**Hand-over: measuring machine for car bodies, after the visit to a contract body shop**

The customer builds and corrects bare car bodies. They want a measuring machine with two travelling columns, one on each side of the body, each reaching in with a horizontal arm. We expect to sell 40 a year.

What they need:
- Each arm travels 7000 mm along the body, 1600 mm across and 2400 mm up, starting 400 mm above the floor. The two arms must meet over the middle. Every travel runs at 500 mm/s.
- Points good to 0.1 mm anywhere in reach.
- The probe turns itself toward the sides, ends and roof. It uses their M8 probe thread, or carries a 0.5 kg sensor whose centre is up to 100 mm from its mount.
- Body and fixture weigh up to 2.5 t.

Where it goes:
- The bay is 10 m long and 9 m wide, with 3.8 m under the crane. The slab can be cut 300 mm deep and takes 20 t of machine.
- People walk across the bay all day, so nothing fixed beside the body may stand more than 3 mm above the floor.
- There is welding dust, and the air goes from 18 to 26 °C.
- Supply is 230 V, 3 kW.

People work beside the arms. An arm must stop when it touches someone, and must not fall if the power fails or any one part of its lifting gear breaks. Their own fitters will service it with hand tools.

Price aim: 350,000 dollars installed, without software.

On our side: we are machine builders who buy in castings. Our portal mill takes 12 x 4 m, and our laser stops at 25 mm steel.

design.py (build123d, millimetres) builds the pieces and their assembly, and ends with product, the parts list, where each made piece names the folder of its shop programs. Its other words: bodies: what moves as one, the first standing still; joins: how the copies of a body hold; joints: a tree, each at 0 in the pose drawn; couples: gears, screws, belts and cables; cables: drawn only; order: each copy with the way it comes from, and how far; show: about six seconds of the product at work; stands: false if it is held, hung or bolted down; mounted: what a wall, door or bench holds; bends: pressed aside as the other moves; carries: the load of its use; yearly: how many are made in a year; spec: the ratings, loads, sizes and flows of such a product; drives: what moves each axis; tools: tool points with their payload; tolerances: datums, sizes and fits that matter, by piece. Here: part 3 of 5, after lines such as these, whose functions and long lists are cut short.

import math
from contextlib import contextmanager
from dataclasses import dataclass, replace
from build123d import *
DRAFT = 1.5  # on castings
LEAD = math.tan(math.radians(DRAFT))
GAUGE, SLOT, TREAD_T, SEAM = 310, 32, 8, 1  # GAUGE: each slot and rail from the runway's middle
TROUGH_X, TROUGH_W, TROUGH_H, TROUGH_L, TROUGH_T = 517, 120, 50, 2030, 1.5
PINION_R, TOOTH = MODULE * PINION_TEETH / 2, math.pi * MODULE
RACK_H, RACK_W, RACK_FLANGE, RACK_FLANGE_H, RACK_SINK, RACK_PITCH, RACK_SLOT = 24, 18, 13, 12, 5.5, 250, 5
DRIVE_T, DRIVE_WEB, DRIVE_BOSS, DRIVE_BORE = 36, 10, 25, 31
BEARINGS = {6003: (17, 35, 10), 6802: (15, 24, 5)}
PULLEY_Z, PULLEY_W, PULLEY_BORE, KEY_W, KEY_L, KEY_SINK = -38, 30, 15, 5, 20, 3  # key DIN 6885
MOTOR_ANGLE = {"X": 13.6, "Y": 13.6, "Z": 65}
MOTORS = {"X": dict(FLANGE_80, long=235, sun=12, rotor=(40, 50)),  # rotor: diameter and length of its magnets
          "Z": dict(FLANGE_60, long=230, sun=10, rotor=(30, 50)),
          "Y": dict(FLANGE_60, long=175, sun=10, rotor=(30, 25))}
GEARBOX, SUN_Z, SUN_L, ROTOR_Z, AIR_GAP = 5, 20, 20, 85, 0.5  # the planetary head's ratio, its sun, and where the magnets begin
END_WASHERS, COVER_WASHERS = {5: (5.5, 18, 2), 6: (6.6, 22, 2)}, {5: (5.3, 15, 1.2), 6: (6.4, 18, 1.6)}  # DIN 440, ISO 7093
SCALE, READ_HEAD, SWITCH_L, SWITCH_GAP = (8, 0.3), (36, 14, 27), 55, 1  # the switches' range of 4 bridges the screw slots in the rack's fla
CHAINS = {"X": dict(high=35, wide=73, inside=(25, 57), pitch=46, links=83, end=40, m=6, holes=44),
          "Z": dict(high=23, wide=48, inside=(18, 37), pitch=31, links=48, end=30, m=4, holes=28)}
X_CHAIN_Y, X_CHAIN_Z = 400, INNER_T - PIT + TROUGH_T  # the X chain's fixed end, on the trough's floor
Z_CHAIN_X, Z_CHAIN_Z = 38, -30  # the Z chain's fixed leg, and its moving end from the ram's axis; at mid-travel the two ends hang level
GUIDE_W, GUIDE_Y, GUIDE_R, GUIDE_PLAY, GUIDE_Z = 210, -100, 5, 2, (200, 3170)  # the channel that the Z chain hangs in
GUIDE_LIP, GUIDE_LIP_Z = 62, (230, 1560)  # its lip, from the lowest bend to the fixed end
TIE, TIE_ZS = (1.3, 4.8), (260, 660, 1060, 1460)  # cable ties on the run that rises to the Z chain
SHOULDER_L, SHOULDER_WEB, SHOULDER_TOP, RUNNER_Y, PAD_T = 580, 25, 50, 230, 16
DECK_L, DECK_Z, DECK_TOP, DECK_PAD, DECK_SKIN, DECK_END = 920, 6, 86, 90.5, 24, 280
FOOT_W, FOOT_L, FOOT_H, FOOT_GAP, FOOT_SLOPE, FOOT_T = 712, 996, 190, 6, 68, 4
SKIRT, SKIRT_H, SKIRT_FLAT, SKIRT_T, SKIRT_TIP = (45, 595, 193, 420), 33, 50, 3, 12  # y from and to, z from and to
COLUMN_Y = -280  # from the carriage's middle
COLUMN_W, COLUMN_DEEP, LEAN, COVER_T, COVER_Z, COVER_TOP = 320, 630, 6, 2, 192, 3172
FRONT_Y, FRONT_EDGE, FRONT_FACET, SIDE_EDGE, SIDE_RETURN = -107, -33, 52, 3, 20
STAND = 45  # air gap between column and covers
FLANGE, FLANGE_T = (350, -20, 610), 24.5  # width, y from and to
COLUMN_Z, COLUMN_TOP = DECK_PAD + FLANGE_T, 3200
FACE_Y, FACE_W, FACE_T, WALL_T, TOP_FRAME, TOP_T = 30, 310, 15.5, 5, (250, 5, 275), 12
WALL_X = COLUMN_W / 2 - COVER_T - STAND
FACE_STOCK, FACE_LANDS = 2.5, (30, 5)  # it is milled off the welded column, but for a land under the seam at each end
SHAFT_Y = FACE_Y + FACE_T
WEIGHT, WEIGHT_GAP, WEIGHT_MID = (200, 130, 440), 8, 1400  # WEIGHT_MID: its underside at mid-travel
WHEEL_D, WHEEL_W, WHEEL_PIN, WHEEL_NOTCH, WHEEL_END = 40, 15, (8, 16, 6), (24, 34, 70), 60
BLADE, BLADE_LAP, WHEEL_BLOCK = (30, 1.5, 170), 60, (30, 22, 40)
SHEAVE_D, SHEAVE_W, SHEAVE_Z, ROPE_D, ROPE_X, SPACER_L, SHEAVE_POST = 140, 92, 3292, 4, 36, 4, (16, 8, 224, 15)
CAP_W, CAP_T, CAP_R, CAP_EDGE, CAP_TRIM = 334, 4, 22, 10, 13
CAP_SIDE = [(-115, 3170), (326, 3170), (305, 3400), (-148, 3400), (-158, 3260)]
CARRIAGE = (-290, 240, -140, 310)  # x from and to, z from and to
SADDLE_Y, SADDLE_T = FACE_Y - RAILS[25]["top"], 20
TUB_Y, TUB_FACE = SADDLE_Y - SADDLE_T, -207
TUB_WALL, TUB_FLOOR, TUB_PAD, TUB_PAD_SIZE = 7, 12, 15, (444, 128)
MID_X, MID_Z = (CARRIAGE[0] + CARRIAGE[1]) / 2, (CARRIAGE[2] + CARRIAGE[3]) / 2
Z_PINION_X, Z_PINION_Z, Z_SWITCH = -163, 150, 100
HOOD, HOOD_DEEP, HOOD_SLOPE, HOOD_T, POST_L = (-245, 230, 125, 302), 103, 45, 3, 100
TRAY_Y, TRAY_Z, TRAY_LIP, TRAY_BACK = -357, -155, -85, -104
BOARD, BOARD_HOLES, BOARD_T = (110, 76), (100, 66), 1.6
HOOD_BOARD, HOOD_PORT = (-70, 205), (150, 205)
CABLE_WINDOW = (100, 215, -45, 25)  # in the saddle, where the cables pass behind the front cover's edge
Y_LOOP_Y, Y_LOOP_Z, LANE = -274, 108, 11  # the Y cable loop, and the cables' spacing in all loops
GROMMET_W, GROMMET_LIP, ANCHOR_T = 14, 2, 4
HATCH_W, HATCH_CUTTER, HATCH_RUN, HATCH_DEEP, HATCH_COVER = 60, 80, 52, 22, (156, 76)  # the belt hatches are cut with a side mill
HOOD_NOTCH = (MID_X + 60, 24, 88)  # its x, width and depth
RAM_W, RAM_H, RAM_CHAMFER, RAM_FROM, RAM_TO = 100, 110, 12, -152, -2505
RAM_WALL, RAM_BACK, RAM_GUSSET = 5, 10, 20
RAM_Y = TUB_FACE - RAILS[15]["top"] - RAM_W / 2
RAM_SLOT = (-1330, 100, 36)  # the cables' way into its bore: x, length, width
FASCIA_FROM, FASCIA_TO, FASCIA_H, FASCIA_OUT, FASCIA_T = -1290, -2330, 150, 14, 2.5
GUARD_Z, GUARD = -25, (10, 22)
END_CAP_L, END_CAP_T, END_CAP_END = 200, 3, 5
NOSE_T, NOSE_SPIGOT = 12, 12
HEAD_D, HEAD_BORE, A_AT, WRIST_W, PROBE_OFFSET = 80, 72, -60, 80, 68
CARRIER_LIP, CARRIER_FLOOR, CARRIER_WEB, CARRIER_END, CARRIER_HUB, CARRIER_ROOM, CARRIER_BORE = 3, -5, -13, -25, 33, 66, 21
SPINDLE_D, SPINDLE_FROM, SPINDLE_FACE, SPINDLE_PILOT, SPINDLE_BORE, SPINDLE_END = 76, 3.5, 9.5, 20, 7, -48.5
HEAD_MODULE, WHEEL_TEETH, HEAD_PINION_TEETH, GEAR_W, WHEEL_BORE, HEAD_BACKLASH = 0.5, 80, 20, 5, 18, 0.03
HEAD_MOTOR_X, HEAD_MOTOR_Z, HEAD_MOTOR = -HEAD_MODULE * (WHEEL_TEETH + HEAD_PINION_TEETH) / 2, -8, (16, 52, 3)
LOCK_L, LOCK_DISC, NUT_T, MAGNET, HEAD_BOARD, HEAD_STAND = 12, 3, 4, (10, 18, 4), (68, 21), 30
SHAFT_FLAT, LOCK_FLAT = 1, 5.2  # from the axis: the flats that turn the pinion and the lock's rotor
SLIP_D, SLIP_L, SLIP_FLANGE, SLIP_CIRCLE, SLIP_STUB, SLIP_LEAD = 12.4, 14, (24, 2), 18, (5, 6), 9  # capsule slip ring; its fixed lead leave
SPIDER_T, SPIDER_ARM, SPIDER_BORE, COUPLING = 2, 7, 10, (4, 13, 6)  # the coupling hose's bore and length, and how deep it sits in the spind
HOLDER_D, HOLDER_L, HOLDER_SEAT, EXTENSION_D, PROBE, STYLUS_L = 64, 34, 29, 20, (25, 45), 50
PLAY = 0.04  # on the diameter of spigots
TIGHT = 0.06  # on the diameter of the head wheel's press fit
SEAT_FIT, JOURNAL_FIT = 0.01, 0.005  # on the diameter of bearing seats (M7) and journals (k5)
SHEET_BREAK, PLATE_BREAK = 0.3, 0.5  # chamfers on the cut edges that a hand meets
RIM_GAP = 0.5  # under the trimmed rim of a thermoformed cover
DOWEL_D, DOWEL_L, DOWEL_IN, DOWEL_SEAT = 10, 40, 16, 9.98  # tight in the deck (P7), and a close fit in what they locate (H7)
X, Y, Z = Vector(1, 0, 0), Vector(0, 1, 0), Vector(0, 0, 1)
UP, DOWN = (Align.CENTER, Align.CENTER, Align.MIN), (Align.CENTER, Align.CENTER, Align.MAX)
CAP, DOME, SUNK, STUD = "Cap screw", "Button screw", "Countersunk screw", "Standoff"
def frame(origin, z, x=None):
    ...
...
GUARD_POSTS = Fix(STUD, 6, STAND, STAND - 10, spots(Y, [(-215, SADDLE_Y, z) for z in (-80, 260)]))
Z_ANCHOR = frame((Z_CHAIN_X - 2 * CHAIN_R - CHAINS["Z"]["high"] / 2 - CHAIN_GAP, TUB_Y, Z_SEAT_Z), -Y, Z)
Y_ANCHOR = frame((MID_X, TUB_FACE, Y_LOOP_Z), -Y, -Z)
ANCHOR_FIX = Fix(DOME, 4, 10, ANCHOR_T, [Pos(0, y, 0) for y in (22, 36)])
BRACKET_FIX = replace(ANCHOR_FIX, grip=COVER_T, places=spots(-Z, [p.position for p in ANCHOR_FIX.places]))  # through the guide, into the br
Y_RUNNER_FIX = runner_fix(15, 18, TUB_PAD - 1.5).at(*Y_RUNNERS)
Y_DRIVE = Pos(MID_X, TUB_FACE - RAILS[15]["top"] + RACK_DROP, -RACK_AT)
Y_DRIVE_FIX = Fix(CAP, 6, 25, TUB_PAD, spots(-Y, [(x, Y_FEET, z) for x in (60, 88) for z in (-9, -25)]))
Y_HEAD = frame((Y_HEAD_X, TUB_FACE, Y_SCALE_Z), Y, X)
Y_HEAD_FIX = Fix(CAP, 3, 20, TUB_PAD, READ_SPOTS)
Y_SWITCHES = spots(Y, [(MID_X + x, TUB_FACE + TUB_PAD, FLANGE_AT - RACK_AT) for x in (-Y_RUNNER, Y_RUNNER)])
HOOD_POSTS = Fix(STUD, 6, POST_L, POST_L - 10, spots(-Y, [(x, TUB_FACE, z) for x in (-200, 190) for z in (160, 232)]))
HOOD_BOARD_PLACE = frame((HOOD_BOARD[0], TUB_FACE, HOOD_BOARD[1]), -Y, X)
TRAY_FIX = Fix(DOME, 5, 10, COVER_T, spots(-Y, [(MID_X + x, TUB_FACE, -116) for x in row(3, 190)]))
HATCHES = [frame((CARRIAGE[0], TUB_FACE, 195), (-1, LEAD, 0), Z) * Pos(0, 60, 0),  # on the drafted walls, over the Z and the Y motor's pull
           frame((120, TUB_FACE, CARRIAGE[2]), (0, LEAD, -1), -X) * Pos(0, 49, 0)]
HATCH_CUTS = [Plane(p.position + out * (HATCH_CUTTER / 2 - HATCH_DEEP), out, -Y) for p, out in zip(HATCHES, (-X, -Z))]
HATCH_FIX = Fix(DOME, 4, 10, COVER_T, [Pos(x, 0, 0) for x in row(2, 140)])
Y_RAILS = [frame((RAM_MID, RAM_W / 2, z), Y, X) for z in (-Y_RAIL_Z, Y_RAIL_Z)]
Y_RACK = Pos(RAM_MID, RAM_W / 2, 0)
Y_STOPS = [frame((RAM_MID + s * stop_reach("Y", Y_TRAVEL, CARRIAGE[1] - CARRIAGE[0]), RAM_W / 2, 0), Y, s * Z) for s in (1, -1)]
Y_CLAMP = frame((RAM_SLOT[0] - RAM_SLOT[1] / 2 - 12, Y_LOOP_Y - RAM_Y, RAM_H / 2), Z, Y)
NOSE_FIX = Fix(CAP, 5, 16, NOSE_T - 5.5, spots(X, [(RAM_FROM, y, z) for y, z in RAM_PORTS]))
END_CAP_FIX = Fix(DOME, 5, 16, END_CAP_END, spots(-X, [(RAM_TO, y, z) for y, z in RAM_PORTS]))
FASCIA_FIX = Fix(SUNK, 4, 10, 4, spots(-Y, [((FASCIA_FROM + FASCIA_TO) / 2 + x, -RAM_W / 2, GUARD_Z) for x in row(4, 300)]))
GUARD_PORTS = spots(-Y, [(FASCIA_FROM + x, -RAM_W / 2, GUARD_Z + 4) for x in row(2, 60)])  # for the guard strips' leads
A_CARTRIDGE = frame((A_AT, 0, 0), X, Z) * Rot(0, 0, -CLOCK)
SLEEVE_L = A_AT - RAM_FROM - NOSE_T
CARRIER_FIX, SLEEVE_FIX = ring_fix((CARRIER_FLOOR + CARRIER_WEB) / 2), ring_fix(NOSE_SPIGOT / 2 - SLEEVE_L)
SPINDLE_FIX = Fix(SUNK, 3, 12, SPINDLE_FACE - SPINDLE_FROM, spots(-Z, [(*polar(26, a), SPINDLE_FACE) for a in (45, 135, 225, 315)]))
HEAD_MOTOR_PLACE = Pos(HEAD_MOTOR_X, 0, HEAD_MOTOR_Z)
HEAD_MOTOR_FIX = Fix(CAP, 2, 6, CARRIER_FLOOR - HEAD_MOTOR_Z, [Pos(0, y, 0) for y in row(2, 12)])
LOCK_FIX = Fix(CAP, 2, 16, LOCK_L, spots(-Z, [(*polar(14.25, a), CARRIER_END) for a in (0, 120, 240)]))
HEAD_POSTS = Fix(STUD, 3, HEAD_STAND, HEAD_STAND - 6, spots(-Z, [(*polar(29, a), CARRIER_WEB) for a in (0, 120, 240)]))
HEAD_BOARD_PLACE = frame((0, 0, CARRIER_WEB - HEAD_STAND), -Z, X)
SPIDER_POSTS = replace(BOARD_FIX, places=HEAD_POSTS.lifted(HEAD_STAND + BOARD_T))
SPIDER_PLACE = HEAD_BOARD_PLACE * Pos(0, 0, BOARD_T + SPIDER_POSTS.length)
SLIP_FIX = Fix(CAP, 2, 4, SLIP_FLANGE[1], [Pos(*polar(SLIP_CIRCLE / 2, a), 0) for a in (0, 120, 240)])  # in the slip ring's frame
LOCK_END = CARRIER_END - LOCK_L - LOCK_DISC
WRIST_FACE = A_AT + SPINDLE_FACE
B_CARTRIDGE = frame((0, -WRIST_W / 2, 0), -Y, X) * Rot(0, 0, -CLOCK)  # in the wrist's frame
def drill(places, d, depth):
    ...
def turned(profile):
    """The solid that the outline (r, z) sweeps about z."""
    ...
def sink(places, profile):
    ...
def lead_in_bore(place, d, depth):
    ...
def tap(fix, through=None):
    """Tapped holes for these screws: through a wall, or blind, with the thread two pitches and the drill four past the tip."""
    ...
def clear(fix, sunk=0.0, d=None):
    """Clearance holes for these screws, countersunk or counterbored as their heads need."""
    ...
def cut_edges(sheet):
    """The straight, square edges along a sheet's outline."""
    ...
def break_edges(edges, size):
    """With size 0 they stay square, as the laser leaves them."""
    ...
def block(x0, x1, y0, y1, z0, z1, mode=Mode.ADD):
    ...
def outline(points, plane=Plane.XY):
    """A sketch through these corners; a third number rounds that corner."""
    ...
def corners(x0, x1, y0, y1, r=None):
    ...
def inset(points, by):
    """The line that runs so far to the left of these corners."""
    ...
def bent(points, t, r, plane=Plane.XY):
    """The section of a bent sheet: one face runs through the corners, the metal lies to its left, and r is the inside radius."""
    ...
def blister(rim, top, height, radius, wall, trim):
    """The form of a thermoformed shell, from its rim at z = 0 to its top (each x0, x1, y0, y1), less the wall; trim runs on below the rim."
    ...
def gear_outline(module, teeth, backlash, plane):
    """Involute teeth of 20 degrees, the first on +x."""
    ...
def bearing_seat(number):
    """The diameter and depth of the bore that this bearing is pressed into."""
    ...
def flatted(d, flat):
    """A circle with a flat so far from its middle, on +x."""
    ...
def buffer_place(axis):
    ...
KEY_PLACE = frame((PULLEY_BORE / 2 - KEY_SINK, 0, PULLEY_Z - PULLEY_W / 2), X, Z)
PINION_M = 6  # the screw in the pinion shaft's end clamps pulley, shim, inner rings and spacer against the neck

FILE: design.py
def make_cable_arm():
    x, (y0, y1), lane = GAUGE + SHOULDER_WEB / 2, ARM_ROOT, TROUGH_X
    with BuildPart() as arm:
        extrude(bent([(x, -42), (x, ARM_Z), (x + 40, ARM_Z)], ARM_T, 6, Plane.XZ.offset(-y1)), y1 - y0)
        plan = [(x + 30, y0), (lane + 40, y0, 10), (lane + 40, ARM_END, 5), (lane - 40, ARM_END, 5), (lane - 40, y1, 10), (x + 30, y1)]
        extrude(outline(plan, Plane.XY.offset(ARM_Z)), ARM_T)
        window = corners(lane - ARM_WINDOW[0] / 2, lane + ARM_WINDOW[0] / 2, *ARM_WINDOW[1:], 4)  # the cables rise through it from the chain
        extrude(outline(window, Plane.XY.offset(ARM_Z)), ARM_T, mode=Mode.SUBTRACT)
        tap(chain_fix("X").at(ARM_CHAIN), ARM_T)
        tap(cable_clamp_fix("X").at(X_CLAMP), ARM_T)
        tap(EARTH_FIX.at(ARM_EARTH), ARM_T)
        clear(ARM_FIX)
    return arm.part


def front_line(out=0.0):
    """The front cover's outer face in plan, or a line so far outside it."""
    half = COLUMN_W / 2 - COVER_T
    left = [(-half, FRONT_EDGE), (-half, FRONT_Y + FRONT_FACET), (FRONT_FACET - half, FRONT_Y)]
    return inset([*left, *[(-x, y) for x, y in left[::-1]]], -out)


def shroud_form(wall=0.0, trim=0.0):
    w, l, h = FOOT_W / 2, FOOT_L / 2, FOOT_H - FOOT_GAP
    return blister((-w, w, -l, l), (10 - w, w - 10, FOOT_SLOPE - l, l - 10), h, 24, wall, trim)


def shroud_window():
    """The opening that the column stands in, in the shroud's frame."""
    front = [(x, y + COLUMN_Y, 8) for x, y in front_line(0)[1:-1]]
    return outline([*front, (front[-1][0], COLUMN_Y + COLUMN_DEEP - 6, 8), (front[0][0], COLUMN_Y + COLUMN_DEEP - 6, 8)])


def make_shroud(hand):
    """One half, which slides off sideways and bares the board, the rollers and the dust belt."""
    with BuildPart() as shroud:
        add(shroud_form())
        add(shroud_form(FOOT_T), mode=Mode.SUBTRACT)
        extrude(shroud_window(), FOOT_H, mode=Mode.SUBTRACT)
        clear(SHROUD_POSTS.topped(FOOT_T).at(Pos(0, 0, -FOOT_GAP)), d=7.5)
        split(bisect_by=Plane(hand * SEAM / 2 * X, z_dir=hand * X))  # the seam
    return shroud.part


def skirt_form(wall=0.0, trim=0.0):
    w, h = (SKIRT[1] - SKIRT[0]) / 2, SKIRT[3] - SKIRT[2]
    return blister((-w, w, 0, h), (4 - w, w - 4, 2, SKIRT_FLAT), SKIRT_H, 10, wall, trim)


SKIRTS = [frame((s * COLUMN_W / 2, sum(y for y, _ in SKIRT_SPOTS) / 2, SKIRT[2]), s * X, s * Y) for s in (1, -1)]
SKIRT_POSTS = Fix(STUD, 5, SKIRT_H - SKIRT_T, SKIRT_H - SKIRT_T - 8, side_posts(SKIRT_SPOTS).lifted(STAND + COVER_T))


def make_skirt():
    with BuildPart() as skirt:
        add(skirt_form(trim=-RIM_GAP))
        add(skirt_form(SKIRT_T), mode=Mode.SUBTRACT)
        split(bisect_by=Plane.XZ.offset(SKIRT[2] + SKIRT_TIP - SKIRT[3]))  # its feather edge is trimmed off
        clear(replace(SKIRT_POSTS, places=SKIRT_POSTS.places[:2]).topped(SKIRT_T).at(SKIRTS[0].inverse()), d=7)
    return skirt.part


# ---------------------------------------------------------------- column

def make_column_foot():
    with BuildPart() as foot:
        extrude(outline(corners(-FLANGE[0] / 2, FLANGE[0] / 2, *FLANGE[1:], 10), Plane.XY.offset(DECK_PAD)), FLANGE_T)
        extrude(outline(corners(-85, 85, 225, 550, 25), Plane.XY.offset(DECK_PAD)), FLANGE_T, mode=Mode.SUBTRACT)
        clear(FLANGE_FIX)
        drill([p * Pos(0, 0, FLANGE_T) for p in FLANGE_DOWELS], DOWEL_D, FLANGE_T)
    return foot.part


def make_column_face():
    with BuildPart() as face:
        block(-FACE_W / 2, FACE_W / 2, FACE_Y - FACE_STOCK, SHAFT_Y, COLUMN_Z, COLUMN_TOP)
        block(-FACE_W, FACE_W, FACE_Y - FACE_STOCK, FACE_Y, COLUMN_Z + FACE_LANDS[0], COLUMN_TOP - FACE_LANDS[1], Mode.SUBTRACT)
        for fix in (rail_fix(25, 25).at(*Z_RAILS), rack_fix("Z").at(Z_RACK), stop_fix("Z").at(*Z_STOPS), FRONT_POSTS, GUIDE_POSTS):
            tap(fix, FACE_T)
    return face.part


def make_column_side():
    back = lambda z: round(rear(z)) - 40  # it stands 7 proud of the back, for the fillet weld
    with BuildPart() as side:
        edge = [(SHAFT_Y, COLUMN_Z), (back(COLUMN_Z), COLUMN_Z), (back(COLUMN_TOP), COLUMN_TOP), (SHAFT_Y, COLUMN_TOP)]
        extrude(outline(edge, Plane.YZ.offset(WALL_X - WALL_T)), WALL_T)
        tap(side_posts([*SIDE_SPOTS, *SKIRT_SPOTS, *CAP_SPOTS], [1]), WALL_T)
    return side.part


def make_column_partition():
    with BuildPart() as partition:
        block(WALL_T - WALL_X, WALL_X - WALL_T, PARTITION_Y, PARTITION_Y + WALL_T, COLUMN_Z, COLUMN_TOP)
    return partition.part


def make_column_back():
    with BuildPart() as back:  # in the frame of the back's skin
        block(WALL_T - WALL_X, WALL_X - WALL_T, -70, REAR_ENDS[-1] + 28, -COVER_T - STAND - WALL_T, -COVER_T - STAND)
        for fix in REAR_POSTS.values():
            tap(fix, WALL_T)
    return back.part


def make_column_top():
    with BuildPart() as top:
        extrude(outline(corners(-TOP_FRAME[0] / 2, TOP_FRAME[0] / 2, *TOP_FRAME[1:], 6), Plane.XY.offset(COLUMN_TOP)), TOP_T)
        shaft = corners(WALL_T - WALL_X - 1, WALL_X - WALL_T + 1, SHAFT_Y - 1, PARTITION_Y + 1, 6)
        extrude(outline(shaft, Plane.XY.offset(COLUMN_TOP)), TOP_T, mode=Mode.SUBTRACT)
        tap(SHEAVE_FIX.at(*SHEAVE_POSTS), TOP_T)
    return top.part


def make_counterweight():
    a, b, long = WHEEL_NOTCH
    with BuildPart() as weight:
        Box(*WEIGHT, align=UP)
        for places, wide, deep in ((REAR_WHEELS, a, b), (SIDE_WHEELS, b, a)):
            for x, _, z in (tuple(p.position) for p in places):
                notch = corners(WEIGHT[1] / 2 - deep, WEIGHT[1] / 2 + deep, z - long / 2, z + long / 2, 11)
                extrude(outline(notch, Plane.YZ.offset(math.copysign(WEIGHT[0] / 2, x))), wide, both=True, mode=Mode.SUBTRACT)
        tap(WHEEL_FIX.at(*REAR_WHEELS, *SIDE_WHEELS))
        tap(BLADE_FIX.at(*BLADES))
        tap(WEIGHT_ROPES)
    return weight.part


def make_blade_spring():
    with BuildPart() as blade:
        extrude(outline(corners(1 - BLADE[0] / 2, BLADE[0] / 2 - 1, 0, BLADE[2], 3), Plane.XZ), BLADE[1])
        clear(BLADE_FIX)
        clear(BLOCK_FIX)
    return blade.part


def make_wheel_block():
    with BuildPart() as holder:
        block(-WHEEL_BLOCK[0] / 2, WHEEL_BLOCK[0] / 2, 0, WHEEL_BLOCK[1], BLADE[2] - WHEEL_BLOCK[2], BLADE[2])
        tap(BLOCK_FIX)
        tap(WHEEL_FIX.at(BLOCK_WHEEL))
    return holder.part


def make_sheave():
    d, wide = bearing_seat(6003)
    r, w = SHEAVE_D / 2 + 3, SHEAVE_W / 2
    end = [(r, w - 1), (r - 1, w), (d / 2 + 0.5, w), (d / 2, w - 0.5), (d / 2, w - wide), (12.5, w - wide)]
    with BuildPart() as sheave:
        add(turned([*end, *[(q, -z) for q, z in end[::-1]]]))
        with BuildSketch(Plane.XZ):
            with Locations(*[(SHEAVE_D / 2 + 5, z) for z in (-ROPE_X, ROPE_X)]):
                SlotCenterToCenter(10, ROPE_D)
        revolve(axis=Axis.Z, mode=Mode.SUBTRACT)
    return sheave.part


def make_sheave_axle():
    with BuildPart() as axle:
        Cylinder(BEARINGS[6003][0] / 2 - 0.005, SHEAVE_W + 2 * (SPACER_L + SHEAVE_POST[0]))
        chamfer(axle.edges().filter_by(GeomType.CIRCLE), 1)
    return axle.part


def make_sheave_post():
    t, y0, y1, ear = SHEAVE_POST
    _, y, top = tuple(AXLE_LOCK.position)
    edge = [(y0, 0), (y1, 0), (y1, ear), (y1 - 30, ear, 12), (y + 16, top, 8), (y - 17, top, 8), (y - 17, ear, 6.5), (y0, ear)]
    with BuildPart() as post:
        extrude(outline(edge, Plane.YZ), t / 2, both=True)
        drill([frame((t / 2, y, top - 20), X)], BEARINGS[6003][0], t)
        drill([AXLE_LOCK], 6, 20)
        clear(SHEAVE_FIX)
    return post.part


def make_side_cover(hand, broken=SHEET_BREAK):
    """hand is 1 toward the plate and -1 away from it; a narrow return frames the rear covers."""
    x, (a, b) = hand * COLUMN_W / 2, (REAR_ENDS[0] + 4, REAR_ENDS[-1] - 4)
    with BuildPart() as cover:
        edge = [(SIDE_EDGE, COVER_Z), (rear(COVER_Z) - 8, COVER_Z), (rear(COVER_TOP) - 8, COVER_TOP), (SIDE_EDGE, COVER_TOP)]
        extrude(outline(edge, Plane.YZ.offset(x)), -hand * COVER_T)
        flange = [(-x + hand * SIDE_RETURN, 0), (-x, 0), (-x, -20)][::hand]
        extrude(bent(flange, COVER_T, 2.5, Plane(REAR * Plane.XZ.offset(-b).location)), b - a)
        break_edges([e for e in cut_edges(cover.part) if e.length > COLUMN_DEEP], broken)
        clear(side_posts([*SIDE_SPOTS, *SKIRT_SPOTS], [hand]).topped(COVER_T), d=6.6)
        if hand < 0:
            clear(AIR_FIX.at(AIR_PLACE))
            drill([AIR_PLACE], 15, COVER_T)
    return cover.part


def make_front_cover(broken=SHEET_BREAK):
    with BuildPart() as cover:
        extrude(bent(front_line(), COVER_T, 4, Plane.XY.offset(COVER_Z)), COVER_TOP - COVER_Z)
        break_edges(cover.edges().filter_by(Axis.Z).group_by(Axis.Y)[-1], broken)
        clear(FRONT_POSTS.topped(COVER_T), d=7.5)
    return cover.part


def make_chain_guide():
    """It stands inside the front cover and carries the Z chain's fixed end. Its lip holds the chain's fixed leg against sway, and the rising cables are tied to the flange under it."""
    x, edge = GUIDE_W / 2, Z_LOOP_Y + CHAINS["Z"]["wide"] / 2
    lip = edge + GUIDE_PLAY + COVER_T
    with BuildPart() as guide:
        extrude(bent([(-x, edge), (-x, GUIDE_Y), (x, GUIDE_Y), (x, lip), (x - GUIDE_LIP, lip)], COVER_T, GUIDE_R, Plane.XY.offset(GUIDE_Z[0])), GUIDE_Z[1] - GUIDE_Z[0])
        for ends in zip(GUIDE_Z, GUIDE_LIP_Z):
            block(0, GUIDE_W, edge - GUIDE_R, 0, *sorted(ends), Mode.SUBTRACT)
        clear(GUIDE_POSTS.topped(COVER_T), d=7.5)
        clear(BRACKET_FIX.at(Z_BRACKET))
        drill(FRONT_POSTS.lifted(GUIDE_STAND + COVER_T), 15, COVER_T)
        with Locations(*TIES):
            with GridLocations(0, 2 * TIE_HALF + 2.5, 1, 2):
                Box(2 * COVER_T, 2.5, TIE[1] + 1.2, mode=Mode.SUBTRACT)
    return guide.part


def make_rear_cover(which, broken=SHEET_BREAK):
    (a, b), half = REAR_PANELS[which], COLUMN_W / 2 - SIDE_RETURN - 2
    with BuildPart() as cover:  # in the frame of the back's skin
        extrude(bent([(half, -18), (half, 0), (-half, 0), (-half, -18)], COVER_T, 2.5, Plane.XZ.offset(2 - b)), b - a - 4)
        break_edges(cut_edges(cover.part), broken)
        clear(REAR_POSTS[which].topped(COVER_T), d=6.6)
    return cover.part


def cap_form(wall=0.0):
    """The closed form that is moulded, less the wall; its floor lies under the rim, and is cut away."""
    (y0, low), (y1, _) = CAP_SIDE[:2]
    side = [(0, low - CAP_TRIM), (y1, low - CAP_TRIM), *CAP_SIDE[2:], (y0 + CAP_TRIM / 2, low - CAP_TRIM), (0, low - CAP_TRIM)]
    with BuildPart(mode=Mode.PRIVATE) as form:
        rounded = [(y, z, (CAP_R if z > low else CAP_EDGE + 1) - wall) for y, z in inset(side, wall)[1:-1]]
        extrude(outline(rounded, Plane.YZ), CAP_W / 2 - wall, both=True)
        fillet([e for e in form.edges() if abs(e.center().X) > 1], CAP_EDGE - wall)
    return form.part


def make_cap():
    with BuildPart() as cap:
        add(cap_form())
        add(cap_form(CAP_T), mode=Mode.SUBTRACT)
        split(bisect_by=Plane.XY.offset(CAP_SIDE[0][1]))
        clear(CAP_POSTS.topped(CAP_T), d=7)
    return cap.part

# ---------------------------------------------------------------- Z carriage

def make_saddle():
    plane = Plane.XZ.offset(-SADDLE_Y)
    with BuildPart() as saddle:
        extrude(outline(corners(*CARRIAGE, 12), plane), SADDLE_T)
        extrude(outline(corners(Z_PINION_X - 84, Z_PINION_X + 44, Z_PINION_Z - 55, Z_PINION_Z + 55, 11), plane), SADDLE_T, mode=Mode.SUBTRACT)  # pinion and pulley
        extrude(outline(corners(*CABLE_WINDOW, 11), plane), SADDLE_T, mode=Mode.SUBTRACT)
        clear(Z_RUNNER_FIX, SADDLE_T - Z_RUNNER_FIX.grip)
        clear(Z_HEAD_FIX.at(Z_HEAD), Z_SPACER + SADDLE_T - Z_HEAD_FIX.grip)
        clear(Z_DRIVE_FIX.at(Z_DRIVE))
        clear(TUB_FIX)
        tap(SADDLE_ROPES)
        tap(GUARD_POSTS, SADDLE_T)
        tap(ANCHOR_FIX.at(Z_ANCHOR))
        drill(Z_SWITCHES, 8, SADDLE_T)
    return saddle.part


def make_head_spacer():
    with BuildPart() as spacer:
        Box(*READ_HEAD[:2], Z_SPACER, align=UP)
        clear(Z_HEAD_FIX)
    return spacer.part


def tub_window():
    """Where the Y drive's pinion, boss and pulley stand through the front wall."""
    x, z = Y_DRIVE.position.X, Y_DRIVE.position.Z
    return outline([(x - 46, z - 82, 7), (x + 124, z - 82, 7), (x + 124, z - 35, 7), (x + 46, z - 35, 3), (x + 46, z + 34, 7), (x - 46, z + 34, 7)], Plane.XZ.offset(-TUB_FACE))


def tub_casting(stock=0.0):
    """As cast, with stock on its rim, its face and the pad inside. It is open toward the saddle, and notched round the front cover."""
    x0, x1, z0, z1 = CARRIAGE
    deep, out = TUB_Y - TUB_FACE, stock * LEAD
    face, rim = Plane((MID_X, TUB_FACE - stock, MID_Z), X, Y), Plane((MID_X, TUB_Y + stock, MID_Z), X, -Y)
    a, b = (x1 - x0) / 2 + out, (z1 - z0) / 2 + out
    notch = [(x, y, 12) for x, y in front_line(6)[1:-1]]
    notch = [(notch[0][0] - 2, TUB_Y + 10), *notch, (notch[-1][0] + 2, TUB_Y + 10)]
    w, h = TUB_PAD_SIZE
    with BuildPart() as tub:
        extrude(outline(corners(-a, a, -b, b, 12 + out), face), deep + 2 * stock, taper=DRAFT)
        with BuildPart(mode=Mode.SUBTRACT) as room:
            wall = TUB_WALL + deep * LEAD
            extrude(outline(corners(wall - a, a - wall, wall - b, b - wall, 42 + out), rim), deep - TUB_FLOOR + stock, taper=DRAFT)
            fillet(room.faces().sort_by(Axis.Y)[0].edges(), 6)
        extrude(outline(notch, Plane.XY.offset(z0 - 5)), z1 - z0 + 10, mode=Mode.SUBTRACT)
        pad = outline(corners(-w / 2, w / 2, -h / 2, h / 2, 8), Plane((MID_X, TUB_FACE + TUB_FLOOR, 0), X, Y))
        extrude(pad, TUB_PAD - TUB_FLOOR + stock, taper=10)
        fillet(tub.faces().filter_by(Axis.Y).sort_by(Axis.Y)[1].inner_wires()[0].edges(), 3)
    return tub.part


def make_z_carriage():
    with BuildPart() as tub:
        add(tub_casting())
        extrude(tub_window(), -TUB_PAD, mode=Mode.SUBTRACT)
        drill([frame((HOOD_PORT[0], TUB_FACE, HOOD_PORT[1]), -Y)], 48, TUB_FLOOR)
        clear(Y_RUNNER_FIX, TUB_PAD - Y_RUNNER_FIX.grip)
        clear(Y_DRIVE_FIX.at(Y_DRIVE))
        clear(Y_HEAD_FIX.at(Y_HEAD))
        drill(Y_SWITCHES, 8, TUB_PAD)
        for fix in (HOOD_POSTS, BOARD_FIX.at(HOOD_BOARD_PLACE), TRAY_FIX, ANCHOR_FIX.at(Y_ANCHOR)):
            tap(fix, TUB_FLOOR)
        tap(TUB_FIX)
        for hatch, cut in zip(HATCHES, HATCH_CUTS):  # through these a motor's screws are loosened, and its belt is tightened or changed
            with BuildSketch(cut):
                SlotCenterToCenter(HATCH_RUN, HATCH_CUTTER, rotation=90)
            extrude(amount=HATCH_W / 2, both=True, mode=Mode.SUBTRACT)
            tap(HATCH_FIX.at(hatch), 16)
    return tub.part


def make_hatch_cover():
    with BuildPart() as cover:
        with BuildSketch():
            RectangleRounded(*HATCH_COVER, 10)
        extrude(amount=COVER_T)
        clear(HATCH_FIX)
    return cover.part


def make_loop_anchor(reach):
    """It holds a cable loop's end; reach is from its foot to the middle of the cables."""
    with BuildPart() as anchor:
        extrude(bent([(0, reach + 24), (0, 0), (44, 0)], ANCHOR_T, 4, Plane.YZ), 13, both=True)
        with BuildSketch(Plane.XZ):
            with Locations((0, reach)):
                SlotCenterToCenter(2 * LANE, GROMMET_W, rotation=90)
        extrude(amount=-ANCHOR_T, mode=Mode.SUBTRACT)
        clear(ANCHOR_FIX)
    return anchor.part


def make_chain_anchor(reach, fixed):
    """It holds one end of the Z chain, on the saddle or, if fixed, in the guide; reach is from its foot to the middle of the chain."""
    with BuildPart() as anchor:
        extrude(bent([(0, reach + 21), (0, 0), (44, 0)], ANCHOR_T, 4, Plane.YZ), 13, both=True)
        tap(chain_fix("Z").at(frame((Z_CHAIN_Z - Z_SEAT_Z, 0, reach), -Y, -X)), ANCHOR_T)
        if fixed:
            tap(BRACKET_FIX, ANCHOR_T)
        else:
            clear(ANCHOR_FIX)
    return anchor.part


def make_belt_guard(broken=SHEET_BREAK):
    x0, x1, z0, z1 = CARRIAGE[0], -COLUMN_W / 2 - 5, CARRIAGE[2], CARRIAGE[3]
    y0, y1 = SADDLE_Y + 1, SADDLE_Y + STAND + COVER_T
    with BuildPart() as guard:
        extrude(bent([(y0, z0), (y1, z0), (y1, z1), (y0, z1)], COVER_T, 2.5, Plane.YZ.offset(x0 + 7)), x1 - x0 - 7)
        extrude(bent([(x1, y1), (x0, y1), (x0, y0)], COVER_T, 2.5, Plane.XY.offset(z0 + 7)), z1 - z0 - 14)
        break_edges(cut_edges(guard.part), broken)
        clear(GUARD_POSTS.topped(COVER_T))
    return guard.part


def make_ram_tray(broken=SHEET_BREAK):
    x0, x1 = CARRIAGE[0] + 5, CARRIAGE[1] - 5
    with BuildPart() as tray:
        extrude(bent([(TRAY_Y, TRAY_LIP), (TRAY_Y, TRAY_Z), (TUB_FACE, TRAY_Z), (TUB_FACE, TRAY_BACK)], COVER_T, 2.5, Plane.YZ.offset(x0 + 7)), x1 - x0 - 14)
        extrude(bent([(x0, TRAY_LIP), (x0, TRAY_Z), (x1, TRAY_Z), (x1, TRAY_LIP)], COVER_T, 2.5, Plane.XZ.offset(7 - TUB_FACE)), TUB_FACE - TRAY_Y - 14)
        break_edges(cut_edges(tray.part), broken)
        clear(TRAY_FIX, d=6.6)
        drill(TRAY_FIX.lifted(TUB_FACE - TRAY_Y), 11, COVER_T)  # for the screws and their driver
    return tray.part


HOOD_PLACE = frame((0, TUB_FACE, 0), -Y, X)


def hood_form(wall=0.0, trim=0.0):
    x0, x1, z0, z1 = HOOD
    return blister(HOOD, (x0 + 8, x1 - 8, z0 + 6, z1 - HOOD_SLOPE), HOOD_DEEP, 14, wall, trim)


def hood_notch():
    """The Y loop leaves the hood here. The notch is open to the rim, so the hood comes off with the cables plugged in."""
    x, wide, _ = HOOD_NOTCH
    return outline(corners(x - wide / 2, x + wide / 2, HOOD[2] - 30, HOOD[2] + 30))


def make_hood():
    with BuildPart() as hood:
        add(hood_form(trim=-RIM_GAP))
        add(hood_form(HOOD_T), mode=Mode.SUBTRACT)
        clear(HOOD_POSTS.topped(HOOD_T).at(HOOD_PLACE.inverse()), d=7.5)
        extrude(hood_notch(), HOOD_NOTCH[2], mode=Mode.SUBTRACT)
    return hood.part


# ---------------------------------------------------------------- ram

def ram_edge(out=0.0, stock=0.0):
    """The ram's outline (y, z); stock lies on its back, which is milled."""
    w, h, c = RAM_W / 2 + out, RAM_H / 2 + out, RAM_CHAMFER
    return [(w + stock, -h), (w + stock, h), (c - w, h, 6), (-w, h - c, 6), (-w, c - h, 6), (c - w, -h, 6)]


def ram_bore():
    y0, y1, h, g = RAM_WALL - RAM_W / 2, RAM_W / 2 - RAM_BACK, RAM_H / 2 - RAM_WALL, RAM_GUSSET
    return [(y1 - g, -h, 4), (y1, g - h, 4), (y1, h - g, 4), (y1 - g, h, 4), (y0 + g + 4, h, 4), (y0, h - g - 4, 4), (y0, g + 4 - h, 4), (y0 + g + 4, -h, 4)]


def make_ram():
    with BuildPart() as ram:
        extrude(outline(ram_edge(), Plane.YZ.offset(RAM_TO)), RAM_FROM - RAM_TO)
        extrude(outline(ram_bore(), Plane.YZ.offset(RAM_TO)), RAM_FROM - RAM_TO, mode=Mode.SUBTRACT)
        with BuildSketch(Plane.XY.offset(RAM_H / 2)):
            with Locations((RAM_SLOT[0], Y_LOOP_Y - RAM_Y)):
                SlotOverall(*RAM_SLOT[1:])
        extrude(amount=-RAM_GUSSET, mode=Mode.SUBTRACT)
        tap(rail_fix(15, 16).at(*Y_RAILS))
        tap(rack_fix("Y").at(Y_RACK), RAM_BACK)
        tap(stop_fix("Y").at(*Y_STOPS), RAM_BACK)
        tap(cable_clamp_fix("Y").at(Y_CLAMP), RAM_WALL + RAM_GUSSET)
        tap(FASCIA_FIX, RAM_WALL + 4)
        tap(NOSE_FIX)
        tap(END_CAP_FIX)
        drill(GUARD_PORTS, 9, RAM_WALL + 4)
    return ram.part


def fascia_edge():
    """The section of the extrusion that screens the Y loop on the ram's rear half."""
    y, h, g = -RAM_W / 2 - FASCIA_OUT, FASCIA_H / 2, GUARD[1] / 2 + 1
    face = [(-14, h), (y + 16, h), (y, h - 16), (y, GUARD_Z + g), (y + GUARD[0], GUARD_Z + g), (y + GUARD[0], GUARD_Z - g), (y, GUARD_Z - g), (y, 12 - h), (y + 12, -h), (30, -h)]
    back = inset(face, FASCIA_T)
    back[4:6] = [(-RAM_W / 2, z) for _, z in back[4:6]]
    return [(*p, 1) for p in (*face, *back[::-1])]


def make_fascia():
    with BuildPart() as fascia:
        extrude(outline(fascia_edge(), Plane.YZ.offset(FASCIA_TO)), FASCIA_FROM - FASCIA_TO)
        chamfer(fascia.edges().group_by(Axis.X)[-1], SHEET_BREAK)
        clear(FASCIA_FIX)
        drill([p * Pos(0, 0, FASCIA_FIX.grip) for p in GUARD_PORTS[:1]], 9, FASCIA_FIX.grip)
    return fascia.part


def make_end_cap():
    y0, y1, h, t = -RAM_W / 2 - FASCIA_OUT - 1, RAM_W / 2, FASCIA_H / 2 + 1, END_CAP_T
    edge = lambda out: [(y1 - t + out, -h - out), (y1 - t + out, h + out), (y0 - out, h + out, 18 + out), (y0 - out, -h - out, 12 + out)]
    with BuildPart() as cap:
        extrude(outline(edge(t), Plane.YZ.offset(RAM_TO - END_CAP_END)), END_CAP_L)
        fillet(cap.faces().sort_by(Axis.X)[0].edges(), 4)
        extrude(outline(edge(0), Plane.YZ.offset(RAM_TO)), END_CAP_L, mode=Mode.SUBTRACT)
        extrude(outline(ram_edge(0.5), Plane.YZ.offset(RAM_TO)), END_CAP_L, mode=Mode.SUBTRACT)
        clear(END_CAP_FIX)
    return cap.part


def make_nose():
    r, z = (HEAD_BORE - PLAY) / 2, -SLEEVE_L
    with BuildPart() as nose:
        extrude(outline(ram_edge(), Plane.YZ.offset(RAM_FROM)), NOSE_T)
        with Locations(A_CARTRIDGE * Pos(0, 0, z)):
            Cylinder(r, NOSE_SPIGOT, align=UP)
        drill([A_CARTRIDGE * Pos(0, 0, z + NOSE_SPIGOT)], 48, NOSE_SPIGOT + NOSE_T)
        clear(NOSE_FIX, NOSE_T - NOSE_FIX.grip)
        tap(SLEEVE_FIX.at(A_CARTRIDGE))
    return nose.part


# ---------------------------------------------------------------- head

def make_sleeve():
    r, bore = HEAD_D / 2, HEAD_BORE / 2
    with BuildPart() as sleeve:
        add(turned([(bore + 0.5, 0), (r, 0), (r, -SLEEVE_L), (bore + 0.5, -SLEEVE_L), (bore, 0.5 - SLEEVE_L), (bore, -0.5)]))
        clear(CARRIER_FIX)
        clear(SLEEVE_FIX)
    return sleeve.part


def make_wrist():
    r = HEAD_D / 2
    with BuildPart() as wrist:
        with BuildSketch(Plane.XZ):
            Circle(r)
            Rectangle(-WRIST_FACE, HEAD_D, align=(Align.MAX, Align.CENTER))
        extrude(amount=WRIST_W / 2, both=True)
        bore = HEAD_BORE / 2
        sink([B_CARTRIDGE], [(0, 0), (bore + 0.5, 0), (bore, -0.5), (bore, 4 - WRIST_W), (0, 4 - WRIST_W)])
        lead_in_bore(frame((WRIST_FACE, 0, 0), -X), SPINDLE_PILOT, 20)
        tap(SPINDLE_FIX.at(A_CARTRIDGE))
        clear(CARRIER_FIX.at(B_CARTRIDGE))
    return wrist.part


def make_carrier():
    """It closes a housing and carries the spindle's bearings, the gear motor, the lock and the board."""
    d, wide = bearing_seat(6802)
    spigot, hub, seat = (HEAD_BORE - PLAY) / 2, CARRIER_HUB / 2, d / 2
    with BuildPart() as carrier:
        add(turned([(CARRIER_ROOM / 2, CARRIER_LIP), (HEAD_D / 2 - 1, CARRIER_LIP), (HEAD_D / 2, CARRIER_LIP - 1), (HEAD_D / 2, 0), (spigot, 0), (spigot, CARRIER_WEB + 0.5),
                    (spigot - 0.5, CARRIER_WEB), (hub, CARRIER_WEB), (hub, CARRIER_END), (seat + 0.3, CARRIER_END), (seat, CARRIER_END + 0.3), (seat, CARRIER_END + wide),
                    (CARRIER_BORE / 2, CARRIER_END + wide), (CARRIER_BORE / 2, CARRIER_FLOOR - wide), (seat, CARRIER_FLOOR - wide), (seat, CARRIER_FLOOR - 0.3),
                    (seat + 0.3, CARRIER_FLOOR), (CARRIER_ROOM / 2, CARRIER_FLOOR)]))
        drill([HEAD_MOTOR_PLACE], HEAD_MOTOR[0] + 0.5, HEAD_MOTOR_Z - CARRIER_WEB)
        drill([HEAD_MOTOR_PLACE * Pos(0, 0, HEAD_MOTOR_FIX.grip)], 7, HEAD_MOTOR_FIX.grip)
        clear(HEAD_MOTOR_FIX.at(HEAD_MOTOR_PLACE))
        tap(CARRIER_FIX)
        tap(LOCK_FIX)
        tap(HEAD_POSTS, CARRIER_FLOOR - CARRIER_WEB)
    return carrier.part


def make_spindle():
    r, bore, seat, pilot = (BEARINGS[6802][0] + JOURNAL_FIT) / 2, SPINDLE_BORE / 2, (WHEEL_BORE + TIGHT) / 2, (SPINDLE_PILOT - PLAY) / 2
    tip, nut_end, z = MAGNET[0] / 2 - 0.03, SPINDLE_END + MAGNET[2], GEAR_W / 2
    with BuildPart() as spindle:  # M12 x 1 for the nut behind the lock
        add(turned([(bore, SPINDLE_END), (tip - 0.3, SPINDLE_END), (tip, SPINDLE_END + 0.3), (tip, nut_end), (5.4, nut_end), (6, nut_end + 0.6), (6, CARRIER_END + 0.5),
                    (r - 0.4, CARRIER_END + 0.5), (r, CARRIER_END + 0.9), (r, CARRIER_FLOOR), (seat - 0.3, CARRIER_FLOOR), (seat, CARRIER_FLOOR + 0.6), (seat, z), (12, z),
                    (12, SPINDLE_FROM), (SPINDLE_D / 2, SPINDLE_FROM), (SPINDLE_D / 2, SPINDLE_FACE - 0.5), (SPINDLE_D / 2 - 0.5, SPINDLE_FACE), (pilot, SPINDLE_FACE),
                    (pilot, SPINDLE_FACE + 1.5), (pilot - 0.5, SPINDLE_FACE + 2), (bore, SPINDLE_FACE + 2)]))
        block(LOCK_FLAT, r, -r, r, SPINDLE_END, CARRIER_END + 0.5, Mode.SUBTRACT)
        clear(SPINDLE_FIX)
    return spindle.part


def make_head_gear(teeth, bore):
    with BuildPart() as gear:
        extrude(gear_outline(HEAD_MODULE, teeth, HEAD_BACKLASH, Plane.XY.offset(-GEAR_W / 2)), GEAR_W)
        if teeth == WHEEL_TEETH:
            lead_in_bore(Pos(0, 0, GEAR_W / 2), bore, GEAR_W)
        else:
            extrude(flatted(bore, SHAFT_FLAT + PLAY / 2), GEAR_W, both=True, mode=Mode.SUBTRACT)
    return gear.part


def make_head_motor():
    d, long, shaft = HEAD_MOTOR
    with BuildPart() as motor:
        add(turned([(0, -long), (d / 2 - 0.5, -long), (d / 2 - 0.5, 8 - long), (d / 2, 8 - long), (d / 2, 0), (3.49, 0), (3.49, 2), (shaft / 2 + 0.02, 2), (shaft / 2 + 0.02, -6), (0, -6)]))
        drill(HEAD_MOTOR_FIX.places, HEAD_MOTOR_FIX.m, 4)
    return motor.part


def make_head_motor_shaft():
    with BuildPart() as shaft:
        add(turned(corners(0, HEAD_MOTOR[2] / 2, -5.9, GEAR_W / 2 - HEAD_MOTOR_Z)))
        block(SHAFT_FLAT, 2, -2, 2, 3.5, 12, Mode.SUBTRACT)
    return shaft.part


def make_lock_coil():
    with BuildPart() as coil:  # magnet, springs and the sliding face-toothed ring
        add(turned(corners(9.5, CARRIER_HUB / 2, CARRIER_END - LOCK_L, CARRIER_END)))
        clear(LOCK_FIX)
    return coil.part


def make_lock_rotor():
    back = CARRIER_END - LOCK_L - 0.2
    with BuildPart() as rotor:  # the face-toothed disc on its sleeve
        add(turned([(0, CARRIER_END), (8.8, CARRIER_END), (8.8, back), (12, back), (12, LOCK_END), (0, LOCK_END)]))
        extrude(flatted(12 + PLAY / 2, LOCK_FLAT + PLAY / 2), LOCK_END, mode=Mode.SUBTRACT)
    return rotor.part


def make_spider():
    """It holds the slip ring behind the spindle, on the board's three posts; the plugs are reached between its arms."""
    fix = SPIDER_POSTS.topped(SPIDER_T).at(SPIDER_PLACE.inverse())
    with BuildPart() as spider:
        with BuildSketch():
            Circle(SLIP_FLANGE[0] / 2)
            for place in fix.places:
                SlotCenterPoint(tuple(place.position / 2)[:2], tuple(place.position)[:2], SPIDER_ARM)
            Circle(SPIDER_BORE / 2, mode=Mode.SUBTRACT)
        extrude(amount=SPIDER_T)
        clear(fix)
        tap(SLIP_FIX.at(Pos(0, 0, SPIDER_T)), SPIDER_T)
    return spider.part


HOLDER_SOCKET = frame((HOLDER_SEAT, 0, PROBE_OFFSET - WRIST_W / 2), X)


def make_probe_holder():
    r, z = HOLDER_D / 2, SPINDLE_FACE
    with BuildPart() as holder:
        add(turned([(SPINDLE_PILOT / 2 + 0.5, z), (r, z), (r, z + HOLDER_L - 3), (r - 3, z + HOLDER_L), (0, z + HOLDER_L), (0, z + 27.6), (6, z + 24), (6, z + 2.5),
                    (SPINDLE_PILOT / 2, z + 2.5), (SPINDLE_PILOT / 2, z + 0.5)]))
        drill([HOLDER_SOCKET * Pos(0, 0, 5)], EXTENSION_D + 1, 5)
        drill([HOLDER_SOCKET], 8, 12)  # M8 probe thread
        drill([HOLDER_SOCKET], 6.8, HOLDER_SEAT)
        tap(SPINDLE_FIX)
    return holder.part


def head_board_edge():
    """In the board's frame: a ring, notched for the gear motor."""
    with BuildSketch(mode=Mode.PRIVATE) as edge:
        Circle(HEAD_BOARD[0] / 2)
        Circle(HEAD_BOARD[1] / 2, mode=Mode.SUBTRACT)
        with Locations((HEAD_MOTOR_X - 10, 0)):
            SlotCenterToCenter(20, HEAD_MOTOR[0] + 2, mode=Mode.SUBTRACT)
    return edge.sketch


def make_head_board():
    with BuildPart() as board:
        extrude(head_board_edge(), BOARD_T)
        clear(HEAD_POSTS.topped(BOARD_T).at(HEAD_BOARD_PLACE.inverse()), d=3.2)
    return board.part


def make_node_board():
    with BuildPart() as board:
        with BuildSketch():
            RectangleRounded(*BOARD, 3)
        extrude(amount=BOARD_T)
        clear(BOARD_FIX.topped(BOARD_T).at(Pos(0, 0, -BOARD_FIX.length)), d=3.2)
    return board.part


# ---------------------------------------------------------------- the copies, in the order of assembly

PLACES, BODIES, JOINS, ORDER, JOINTS, COUPLES, DRIVES, TOOLS = {}, {"frame": []}, [], [], [], [], [], []
MOUNTED, BENDS, SCREWS, STANDOFFS, CABLES, OPEN = [], [], set(), set(), [], [ORDER]


@dataclass
class Link:
    body: str
    place: Location

    def __mul__(self, place):
        return Link(self.body, self.place * place)

    def on(self, body):
        return Link(body, self.place)

    def point(self, p=(0, 0, 0)):
        return [round(v, 3) for v in (self.place * Pos(*p)).position]

    def way(self, d):
        return [round(v, 5) + 0.0 for v in (self.place * Pos(*d)).position - self.place.position]

    def via(self, *points):
        return [(self, p) for p in points]

    def copies(self, piece, *places):
        names = []
        for place in places or [Pos(0, 0, 0)]:
            PLACES.setdefault(piece, []).append(self.place * place)
            names.append(f"{piece}-{len(PLACES[piece])}")
        BODIES.setdefault(self.body, []).extend(names)
        return names

    def step(self, names, way, travel):
        """way is where the copies come from: a direction, a list of moves from their place outward, or a word for what is laid in place."""
        if isinstance(way, str):
            OPEN[-1].append({"put": names, "in_place": way})
        elif isinstance(way, list):
            OPEN[-1].append({"put": names, "path": [self.way(move) for move in way]})
        else:
            OPEN[-1].append({"put": names, "from": self.way(way), "travel": travel})
        return names

    def fit(self, piece, way, travel, *places):
        return self.step(self.copies(piece, *places), way, travel)

    def insert(self, piece, travel, places):
        """Copies that each come in along their own z; those that come the same way share a step."""
        ways = {}
        for name, place in zip(names := self.copies(piece, *places), places):
            ways.setdefault(tuple((self * place).way(Z)), []).append(name)
        OPEN[-1].extend({"put": some, "from": list(way), "travel": travel} for way, some in ways.items())
        return names

    def screw(self, *fixes):
        for fix in fixes:
            if fix.kind == STUD:
                STANDOFFS.add((fix.m, fix.length, fix.length - fix.grip))
            else:
                SCREWS.add((fix.kind, fix.m, fix.length))
            names = self.insert(f"{fix.kind} M{fix.m}x{fix.length:g}", 15 if fix.kind == STUD else fix.length + 2 * fix.m, fix.lifted(fix.grip * (fix.kind != STUD)))
        return names

    def screw_plastic(self, fix):
        """Screws that bear on a plastic cover have a large washer."""
        self.insert(f"Cover washer M{fix.m}", 10, fix.lifted(fix.grip))
        self.screw(replace(fix, grip=fix.grip + COVER_WASHERS[fix.m][2]))

    @contextmanager
    def group(self, name, way, travel):
        OPEN.append([])
        yield
        steps = OPEN.pop()
        OPEN[-1].append({"group": name, "steps": steps})
        self.step([f"@{name}"], way, travel)

    def joint(self, name, kind, axis, **more):
        """A new body of that name, which moves on this one."""
        JOINTS.append({"name": name, "type": kind, "on": self.body, "moves": name, "at": self.point(), "axis": self.way(axis), **more})
        return self.on(name)


def join(how, names, others):
    JOINS.extend([a, b, how] for a in names for b in others)


def span(travel, teeth):
    return [round(-travel / 2 - teeth * TOOTH, 1), round(travel / 2 - teeth * TOOTH, 1)]


def fit_bearings(number, outer, inner, housing, ends):
    """Two bearings, pressed into the housing from its two ends; gives their inner rings."""
    rings = []
    for z, way in ((ends[0] - BEARINGS[number][2], Z), (ends[1], -Z)):
        pair = outer.copies(f"Bearing {number} outer ring", Pos(0, 0, z)) + inner.copies(f"Bearing {number} inner ring", Pos(0, 0, z))
        outer.step(pair, way, 30)
        join("press", pair[:1], housing)
        rings += pair[1:]
    return rings


def fit_drive(side, axis, drive, rack, way, rated, peak):
    """Servo and 5:1 planetary head, a 2:1 toothed belt, and the pinion in two bearings: 500 N at the rack for each N m of the motor, less losses."""
    name, seat = f"{side} {axis}", Pos(0, 0, PULLEY_Z)
    pinion = drive.joint(f"{name} pinion", "hinge", Z)
    motor = drive * motor_place(axis)
    output, rotor = motor.joint(f"{name} motor", "hinge", Z), motor.joint(f"{name} rotor", "hinge", Z)
    level = output * Pos(0, 0, DRIVE_T - DRIVE_WEB)
    with drive.group(f"{name} drive", way, 200):
        plate = drive.fit(f"{axis} drive plate", Z, 50)
        pinion.fit("Pinion spacer", Z, DRIVE_T, Pos(0, 0, BEARINGS[6003][2] - DRIVE_T))
        rings = fit_bearings(6003, drive, pinion, plate, (0, -DRIVE_T))
        shaft = pinion.fit("Pinion shaft", Z, 80)
        join("press", rings, shaft)
        pinion.fit("Pulley shim", -Z, 40, seat)
        pinion.fit("Key", X, 10, KEY_PLACE)
        unit = motor.copies(f"{axis} servo motor") + rotor.copies(f"{axis} servo rotor") + output.copies(f"{axis} servo shaft")
        case, sun, carrier = motor.step(unit, Z, 60)
        motor.screw(motor_fix(axis))  # with thread lock
        pulleys = pinion.fit("Large pulley", -Z, 40, seat) + level.fit(f"Small pulley, bore {MOTORS[axis]['shaft']}", -Z, 40, seat)
        belt = drive.fit("Drive belt", "wound", 0, Location((0, 0, PULLEY_Z - PULLEY_W / 2 - 0.5), (0, 0, MOTOR_ANGLE[axis])))
        for link, fix in ((pinion, pulley_fix(PINION_M)), (level, pulley_fix(MOTORS[axis]["m"]))):
            link.insert(f"End washer M{fix.m}", 10, fix.lifted(0.5))
            link.insert(f"Pulley screw M{fix.m}, thread lock", 30, fix.lifted(fix.grip))
    COUPLES.append({"follows": pinion.body, "drive": name, "ratio": math.degrees(1 / PINION_R) * (1 if axis == "Y" else -1), "between": shaft + rack})
    COUPLES.append({"follows": output.body, "drive": pinion.body, "between": pulleys[::-1], "belt": belt[0]})
    COUPLES.append({"follows": rotor.body, "drive": output.body, "ratio": GEARBOX, "between": [sun, carrier], "unit": True})
    DRIVES.append({"joint": name, "by": [case, sun], "rated": rated, "peak": peak, "speed": 500, "brake": axis == "Z"})


def fit_stops(link, axis, places, piece, buffer):
    for place in places:
        stop = link * place
        stop.fit(piece, Z, 100)
        stop.screw(stop_fix(axis))
        stop.insert(buffer, 35, [buffer_place(axis)])


def fit_switches(link, places, seat):
    """seat: how far the rack's seat lies under the tapped face."""
    link.insert("Limit switch", 50, [p * Pos(0, 0, RACK_FLANGE_H + SWITCH_GAP - seat) for p in places])
    link.insert("Switch lock nut", 45, places)


def fit_anchor(anchor, axis, reach):
    anchor.fit(f"{axis} loop anchor", Z, 150)
    anchor.screw(ANCHOR_FIX)
    anchor.insert(f"{axis} loop grommet", 15, [frame((0, ANCHOR_T, reach), -Y, Z)])


def fit_chain(side, axis, fixed, way):
    """Its moving end is screwed to the carrier on two washers."""
    fixed.fit(f"{axis} energy chain, {side}", way, 20)


def chain_travel(pose, axis):
    """How far a chain's moving end stands from its fixed end, toward the bend."""
    return pose["x"] * TOOTH + ARM_END - X_CHAIN_Y if axis == "X" else -pose["z"] * TOOTH


def fit_cable_clamp(link, axis):
    link.fit(f"{axis} cable clamp", Z, 20)
    link.screw(cable_clamp_fix(axis))


def fit_earth(link):
    link.fit("Earth lug", Z, 15)
    link.screw(EARTH_FIX)


def fit_board(link):
    link.screw(BOARD_FIX)
    link.fit("Node board", Z, 30, Pos(0, 0, BOARD_FIX.length))
    link.screw(BOARD_FIX.topped(BOARD_T, 6))
